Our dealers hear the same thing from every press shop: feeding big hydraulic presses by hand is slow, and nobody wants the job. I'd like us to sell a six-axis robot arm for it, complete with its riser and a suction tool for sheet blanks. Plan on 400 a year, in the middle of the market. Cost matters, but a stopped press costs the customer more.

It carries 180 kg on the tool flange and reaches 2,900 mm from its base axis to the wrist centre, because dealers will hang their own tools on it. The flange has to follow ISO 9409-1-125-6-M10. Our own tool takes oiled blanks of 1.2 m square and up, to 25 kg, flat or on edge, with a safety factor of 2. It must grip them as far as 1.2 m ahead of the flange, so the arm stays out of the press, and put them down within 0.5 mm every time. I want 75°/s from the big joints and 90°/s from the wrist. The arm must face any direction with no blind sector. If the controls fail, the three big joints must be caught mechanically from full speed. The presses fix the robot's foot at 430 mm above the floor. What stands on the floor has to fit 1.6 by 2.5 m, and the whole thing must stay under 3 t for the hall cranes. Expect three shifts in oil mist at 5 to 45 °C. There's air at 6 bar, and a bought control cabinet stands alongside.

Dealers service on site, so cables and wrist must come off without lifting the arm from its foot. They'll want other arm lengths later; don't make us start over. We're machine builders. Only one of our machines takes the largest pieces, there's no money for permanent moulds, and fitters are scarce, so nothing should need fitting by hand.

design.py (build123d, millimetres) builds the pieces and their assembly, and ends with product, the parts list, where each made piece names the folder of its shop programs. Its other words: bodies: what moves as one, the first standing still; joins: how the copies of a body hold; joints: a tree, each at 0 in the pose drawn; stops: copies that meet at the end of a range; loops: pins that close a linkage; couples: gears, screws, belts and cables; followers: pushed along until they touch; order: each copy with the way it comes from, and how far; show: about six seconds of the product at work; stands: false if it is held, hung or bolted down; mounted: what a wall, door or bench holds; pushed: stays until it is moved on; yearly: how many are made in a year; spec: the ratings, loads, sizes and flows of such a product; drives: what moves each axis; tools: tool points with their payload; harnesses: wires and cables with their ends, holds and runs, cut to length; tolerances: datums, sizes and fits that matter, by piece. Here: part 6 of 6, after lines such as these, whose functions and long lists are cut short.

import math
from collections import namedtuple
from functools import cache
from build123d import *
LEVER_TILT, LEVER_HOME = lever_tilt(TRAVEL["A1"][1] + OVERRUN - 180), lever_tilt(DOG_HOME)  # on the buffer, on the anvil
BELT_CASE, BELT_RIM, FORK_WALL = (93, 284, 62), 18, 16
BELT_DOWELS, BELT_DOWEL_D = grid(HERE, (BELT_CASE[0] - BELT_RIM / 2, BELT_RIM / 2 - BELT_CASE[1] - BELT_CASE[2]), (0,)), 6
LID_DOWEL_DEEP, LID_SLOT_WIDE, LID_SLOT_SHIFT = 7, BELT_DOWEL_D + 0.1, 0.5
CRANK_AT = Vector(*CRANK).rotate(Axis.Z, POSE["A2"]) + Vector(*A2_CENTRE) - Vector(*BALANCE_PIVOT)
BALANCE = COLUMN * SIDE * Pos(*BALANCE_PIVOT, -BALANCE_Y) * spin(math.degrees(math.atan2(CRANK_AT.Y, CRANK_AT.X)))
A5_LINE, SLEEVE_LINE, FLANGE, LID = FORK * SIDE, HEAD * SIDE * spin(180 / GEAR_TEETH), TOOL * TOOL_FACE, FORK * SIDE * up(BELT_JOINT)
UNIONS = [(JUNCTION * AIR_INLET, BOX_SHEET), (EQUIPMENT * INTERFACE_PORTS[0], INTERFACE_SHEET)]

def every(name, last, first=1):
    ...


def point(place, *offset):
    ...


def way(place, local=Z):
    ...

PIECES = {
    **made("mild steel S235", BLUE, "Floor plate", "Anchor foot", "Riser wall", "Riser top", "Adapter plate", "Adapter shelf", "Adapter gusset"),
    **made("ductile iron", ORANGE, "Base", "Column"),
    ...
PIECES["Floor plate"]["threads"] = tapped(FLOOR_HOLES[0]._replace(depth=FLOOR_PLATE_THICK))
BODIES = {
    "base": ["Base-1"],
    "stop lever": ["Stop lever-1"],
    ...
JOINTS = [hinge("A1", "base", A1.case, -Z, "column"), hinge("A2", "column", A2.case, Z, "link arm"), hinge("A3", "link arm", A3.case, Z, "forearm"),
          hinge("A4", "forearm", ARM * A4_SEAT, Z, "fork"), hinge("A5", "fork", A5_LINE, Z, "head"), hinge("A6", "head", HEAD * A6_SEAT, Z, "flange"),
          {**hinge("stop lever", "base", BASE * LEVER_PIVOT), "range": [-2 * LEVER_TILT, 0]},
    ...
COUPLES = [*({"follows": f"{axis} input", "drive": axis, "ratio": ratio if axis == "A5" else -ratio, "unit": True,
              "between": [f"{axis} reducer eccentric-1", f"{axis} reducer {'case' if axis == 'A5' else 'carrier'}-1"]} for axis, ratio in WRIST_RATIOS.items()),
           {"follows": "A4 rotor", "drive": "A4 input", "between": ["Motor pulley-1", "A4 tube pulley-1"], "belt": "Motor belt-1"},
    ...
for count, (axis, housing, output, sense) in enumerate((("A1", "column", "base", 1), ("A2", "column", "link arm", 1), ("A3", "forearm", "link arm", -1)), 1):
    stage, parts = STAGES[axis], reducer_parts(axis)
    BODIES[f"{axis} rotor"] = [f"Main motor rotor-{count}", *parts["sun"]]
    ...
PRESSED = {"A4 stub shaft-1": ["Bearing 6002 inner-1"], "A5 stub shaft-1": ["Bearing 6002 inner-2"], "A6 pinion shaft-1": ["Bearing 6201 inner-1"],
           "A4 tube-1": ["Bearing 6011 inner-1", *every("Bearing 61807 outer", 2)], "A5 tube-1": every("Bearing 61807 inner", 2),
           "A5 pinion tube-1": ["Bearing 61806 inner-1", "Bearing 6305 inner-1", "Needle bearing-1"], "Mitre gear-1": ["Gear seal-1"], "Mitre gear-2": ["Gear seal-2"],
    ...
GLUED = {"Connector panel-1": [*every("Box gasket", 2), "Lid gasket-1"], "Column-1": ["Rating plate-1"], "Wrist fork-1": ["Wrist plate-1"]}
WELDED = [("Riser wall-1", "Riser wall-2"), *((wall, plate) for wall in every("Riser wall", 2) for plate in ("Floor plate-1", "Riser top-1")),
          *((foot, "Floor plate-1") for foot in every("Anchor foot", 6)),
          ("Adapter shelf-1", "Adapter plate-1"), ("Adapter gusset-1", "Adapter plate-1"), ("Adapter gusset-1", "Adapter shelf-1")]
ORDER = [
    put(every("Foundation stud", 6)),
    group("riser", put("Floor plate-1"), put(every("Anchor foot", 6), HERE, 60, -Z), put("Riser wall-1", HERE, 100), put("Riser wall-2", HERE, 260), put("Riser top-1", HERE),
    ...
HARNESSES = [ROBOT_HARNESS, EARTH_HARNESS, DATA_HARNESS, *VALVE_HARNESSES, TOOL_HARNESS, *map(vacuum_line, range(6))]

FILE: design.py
# Motor, rated and peak torque at the joint (the lesser of what the motor gives through its gearing and what the reducer bears), degrees a second.
DRIVES = {"A1": ("Main", 1, 6800, 17500, 86), "A2": ("Main", 2, 6800, 17500, 84), "A3": ("Main", 3, 4900, 12250, 84),
          "A4": ("Wrist", 1, 1300, 2600, 100), "A5": ("Wrist", 2, 1300, 2600, 110), "A6": ("Wrist", 3, 700, 1400, 184)}

# The belt cover is measured from its joint face, its dowel hole and its slot.
SLOT_FLANKS = [point(BELT_DOWELS[1], 0, side * LID_SLOT_WIDE / 2, LID_DOWEL_DEEP / 2) for side in (1, -1)]
TOLERANCES = {"Belt cover": {"datums": [point(BELT_DOWELS[0], 0, BELT_RIM, 0), point(BELT_DOWELS[0], 0, 0, LID_DOWEL_DEEP / 2), SLOT_FLANKS[0]],
                             "features": [{"at": flank, "place": 0.04} for flank in SLOT_FLANKS]}}

product = {
    "name": "Six-axis press-tending robot, 180 kg at 2,900 mm",
    "yearly": 400,
    "pieces": PIECES,
    "bodies": BODIES,
    "joins": [[a, b, "weld"] for a, b in WELDED] + [[copy, seat, how] for how, table in (("press", PRESSED), ("glue", GLUED)) for seat, copies in table.items() for copy in copies],
    "joints": JOINTS,
    "loops": [{"between": ["balance rod", "link arm"], "at": point(BALANCE, CRANK_AT.length, 0, 0), "axis": way(BALANCE)}],
    "couples": COUPLES,
    "followers": [{"joint": "stop lever", "between": ["Stop lever-1", "Column-1"], "pushed": True}],
    "stops": [{"joint": "stop lever", "at": at, "between": ["Stop lever-1", f"Buffer-{k}"]} for k, at in ((5, 0), (6, -2 * LEVER_TILT))],
    # The A6 motor turns with A5 as well as with A4
    "drives": [{"joint": axis, "by": [f"{kind} motor stator-{k}", f"{kind} motor rotor-{k}"], "rated": rated, "peak": peak, "speed": speed, "brake": True,
                **({"with": "A4"} if axis in ("A5", "A6") else {})} for axis, (kind, k, rated, peak, speed) in DRIVES.items()],
    "tools": [{"on": "Tool flange-1", "at": point(FLANGE), "payload_kg": 180}],
    "stands": False,
    "mounted": every("Foundation stud", 6),
    "tolerances": TOLERANCES,
    "harnesses": HARNESSES,
    "order": ORDER,
    "show": [{"move": {"A2": 12, "A3": -8, "A5": -3}, "seconds": 0.8},
             {"move": {"A1": 40, "A2": 45, "A3": -35, "A4": 20, "A5": 25, "A6": -30}, "seconds": 1.2},
             {"move": {"A1": 190, "A2": 30, "A3": -25, "A4": -62, "A5": -25, "A6": 46}, "seconds": 2.2},
             {"move": {"A2": 2, "A3": -5, "A5": -17}, "seconds": 0.8},
             {"move": {"A1": 40, "A2": 45, "A3": -35, "A4": 20, "A5": 25, "A6": -30}, "seconds": 2.2},
             {"move": {"A1": 0, "A2": 0, "A3": 0, "A4": 0, "A5": 0, "A6": 0}, "seconds": 1.3}],
    "spec": {"grams": 2252000, "mates": [["Tool flange-1", "PCD 125"]],
             "flows": [{"of": "air", "bar": 6, "in": point(UNIONS[0][0], 0, 0, 24), "out": point(UNIONS[1][0], 0, 0, 24), "bore": 8}]},
}
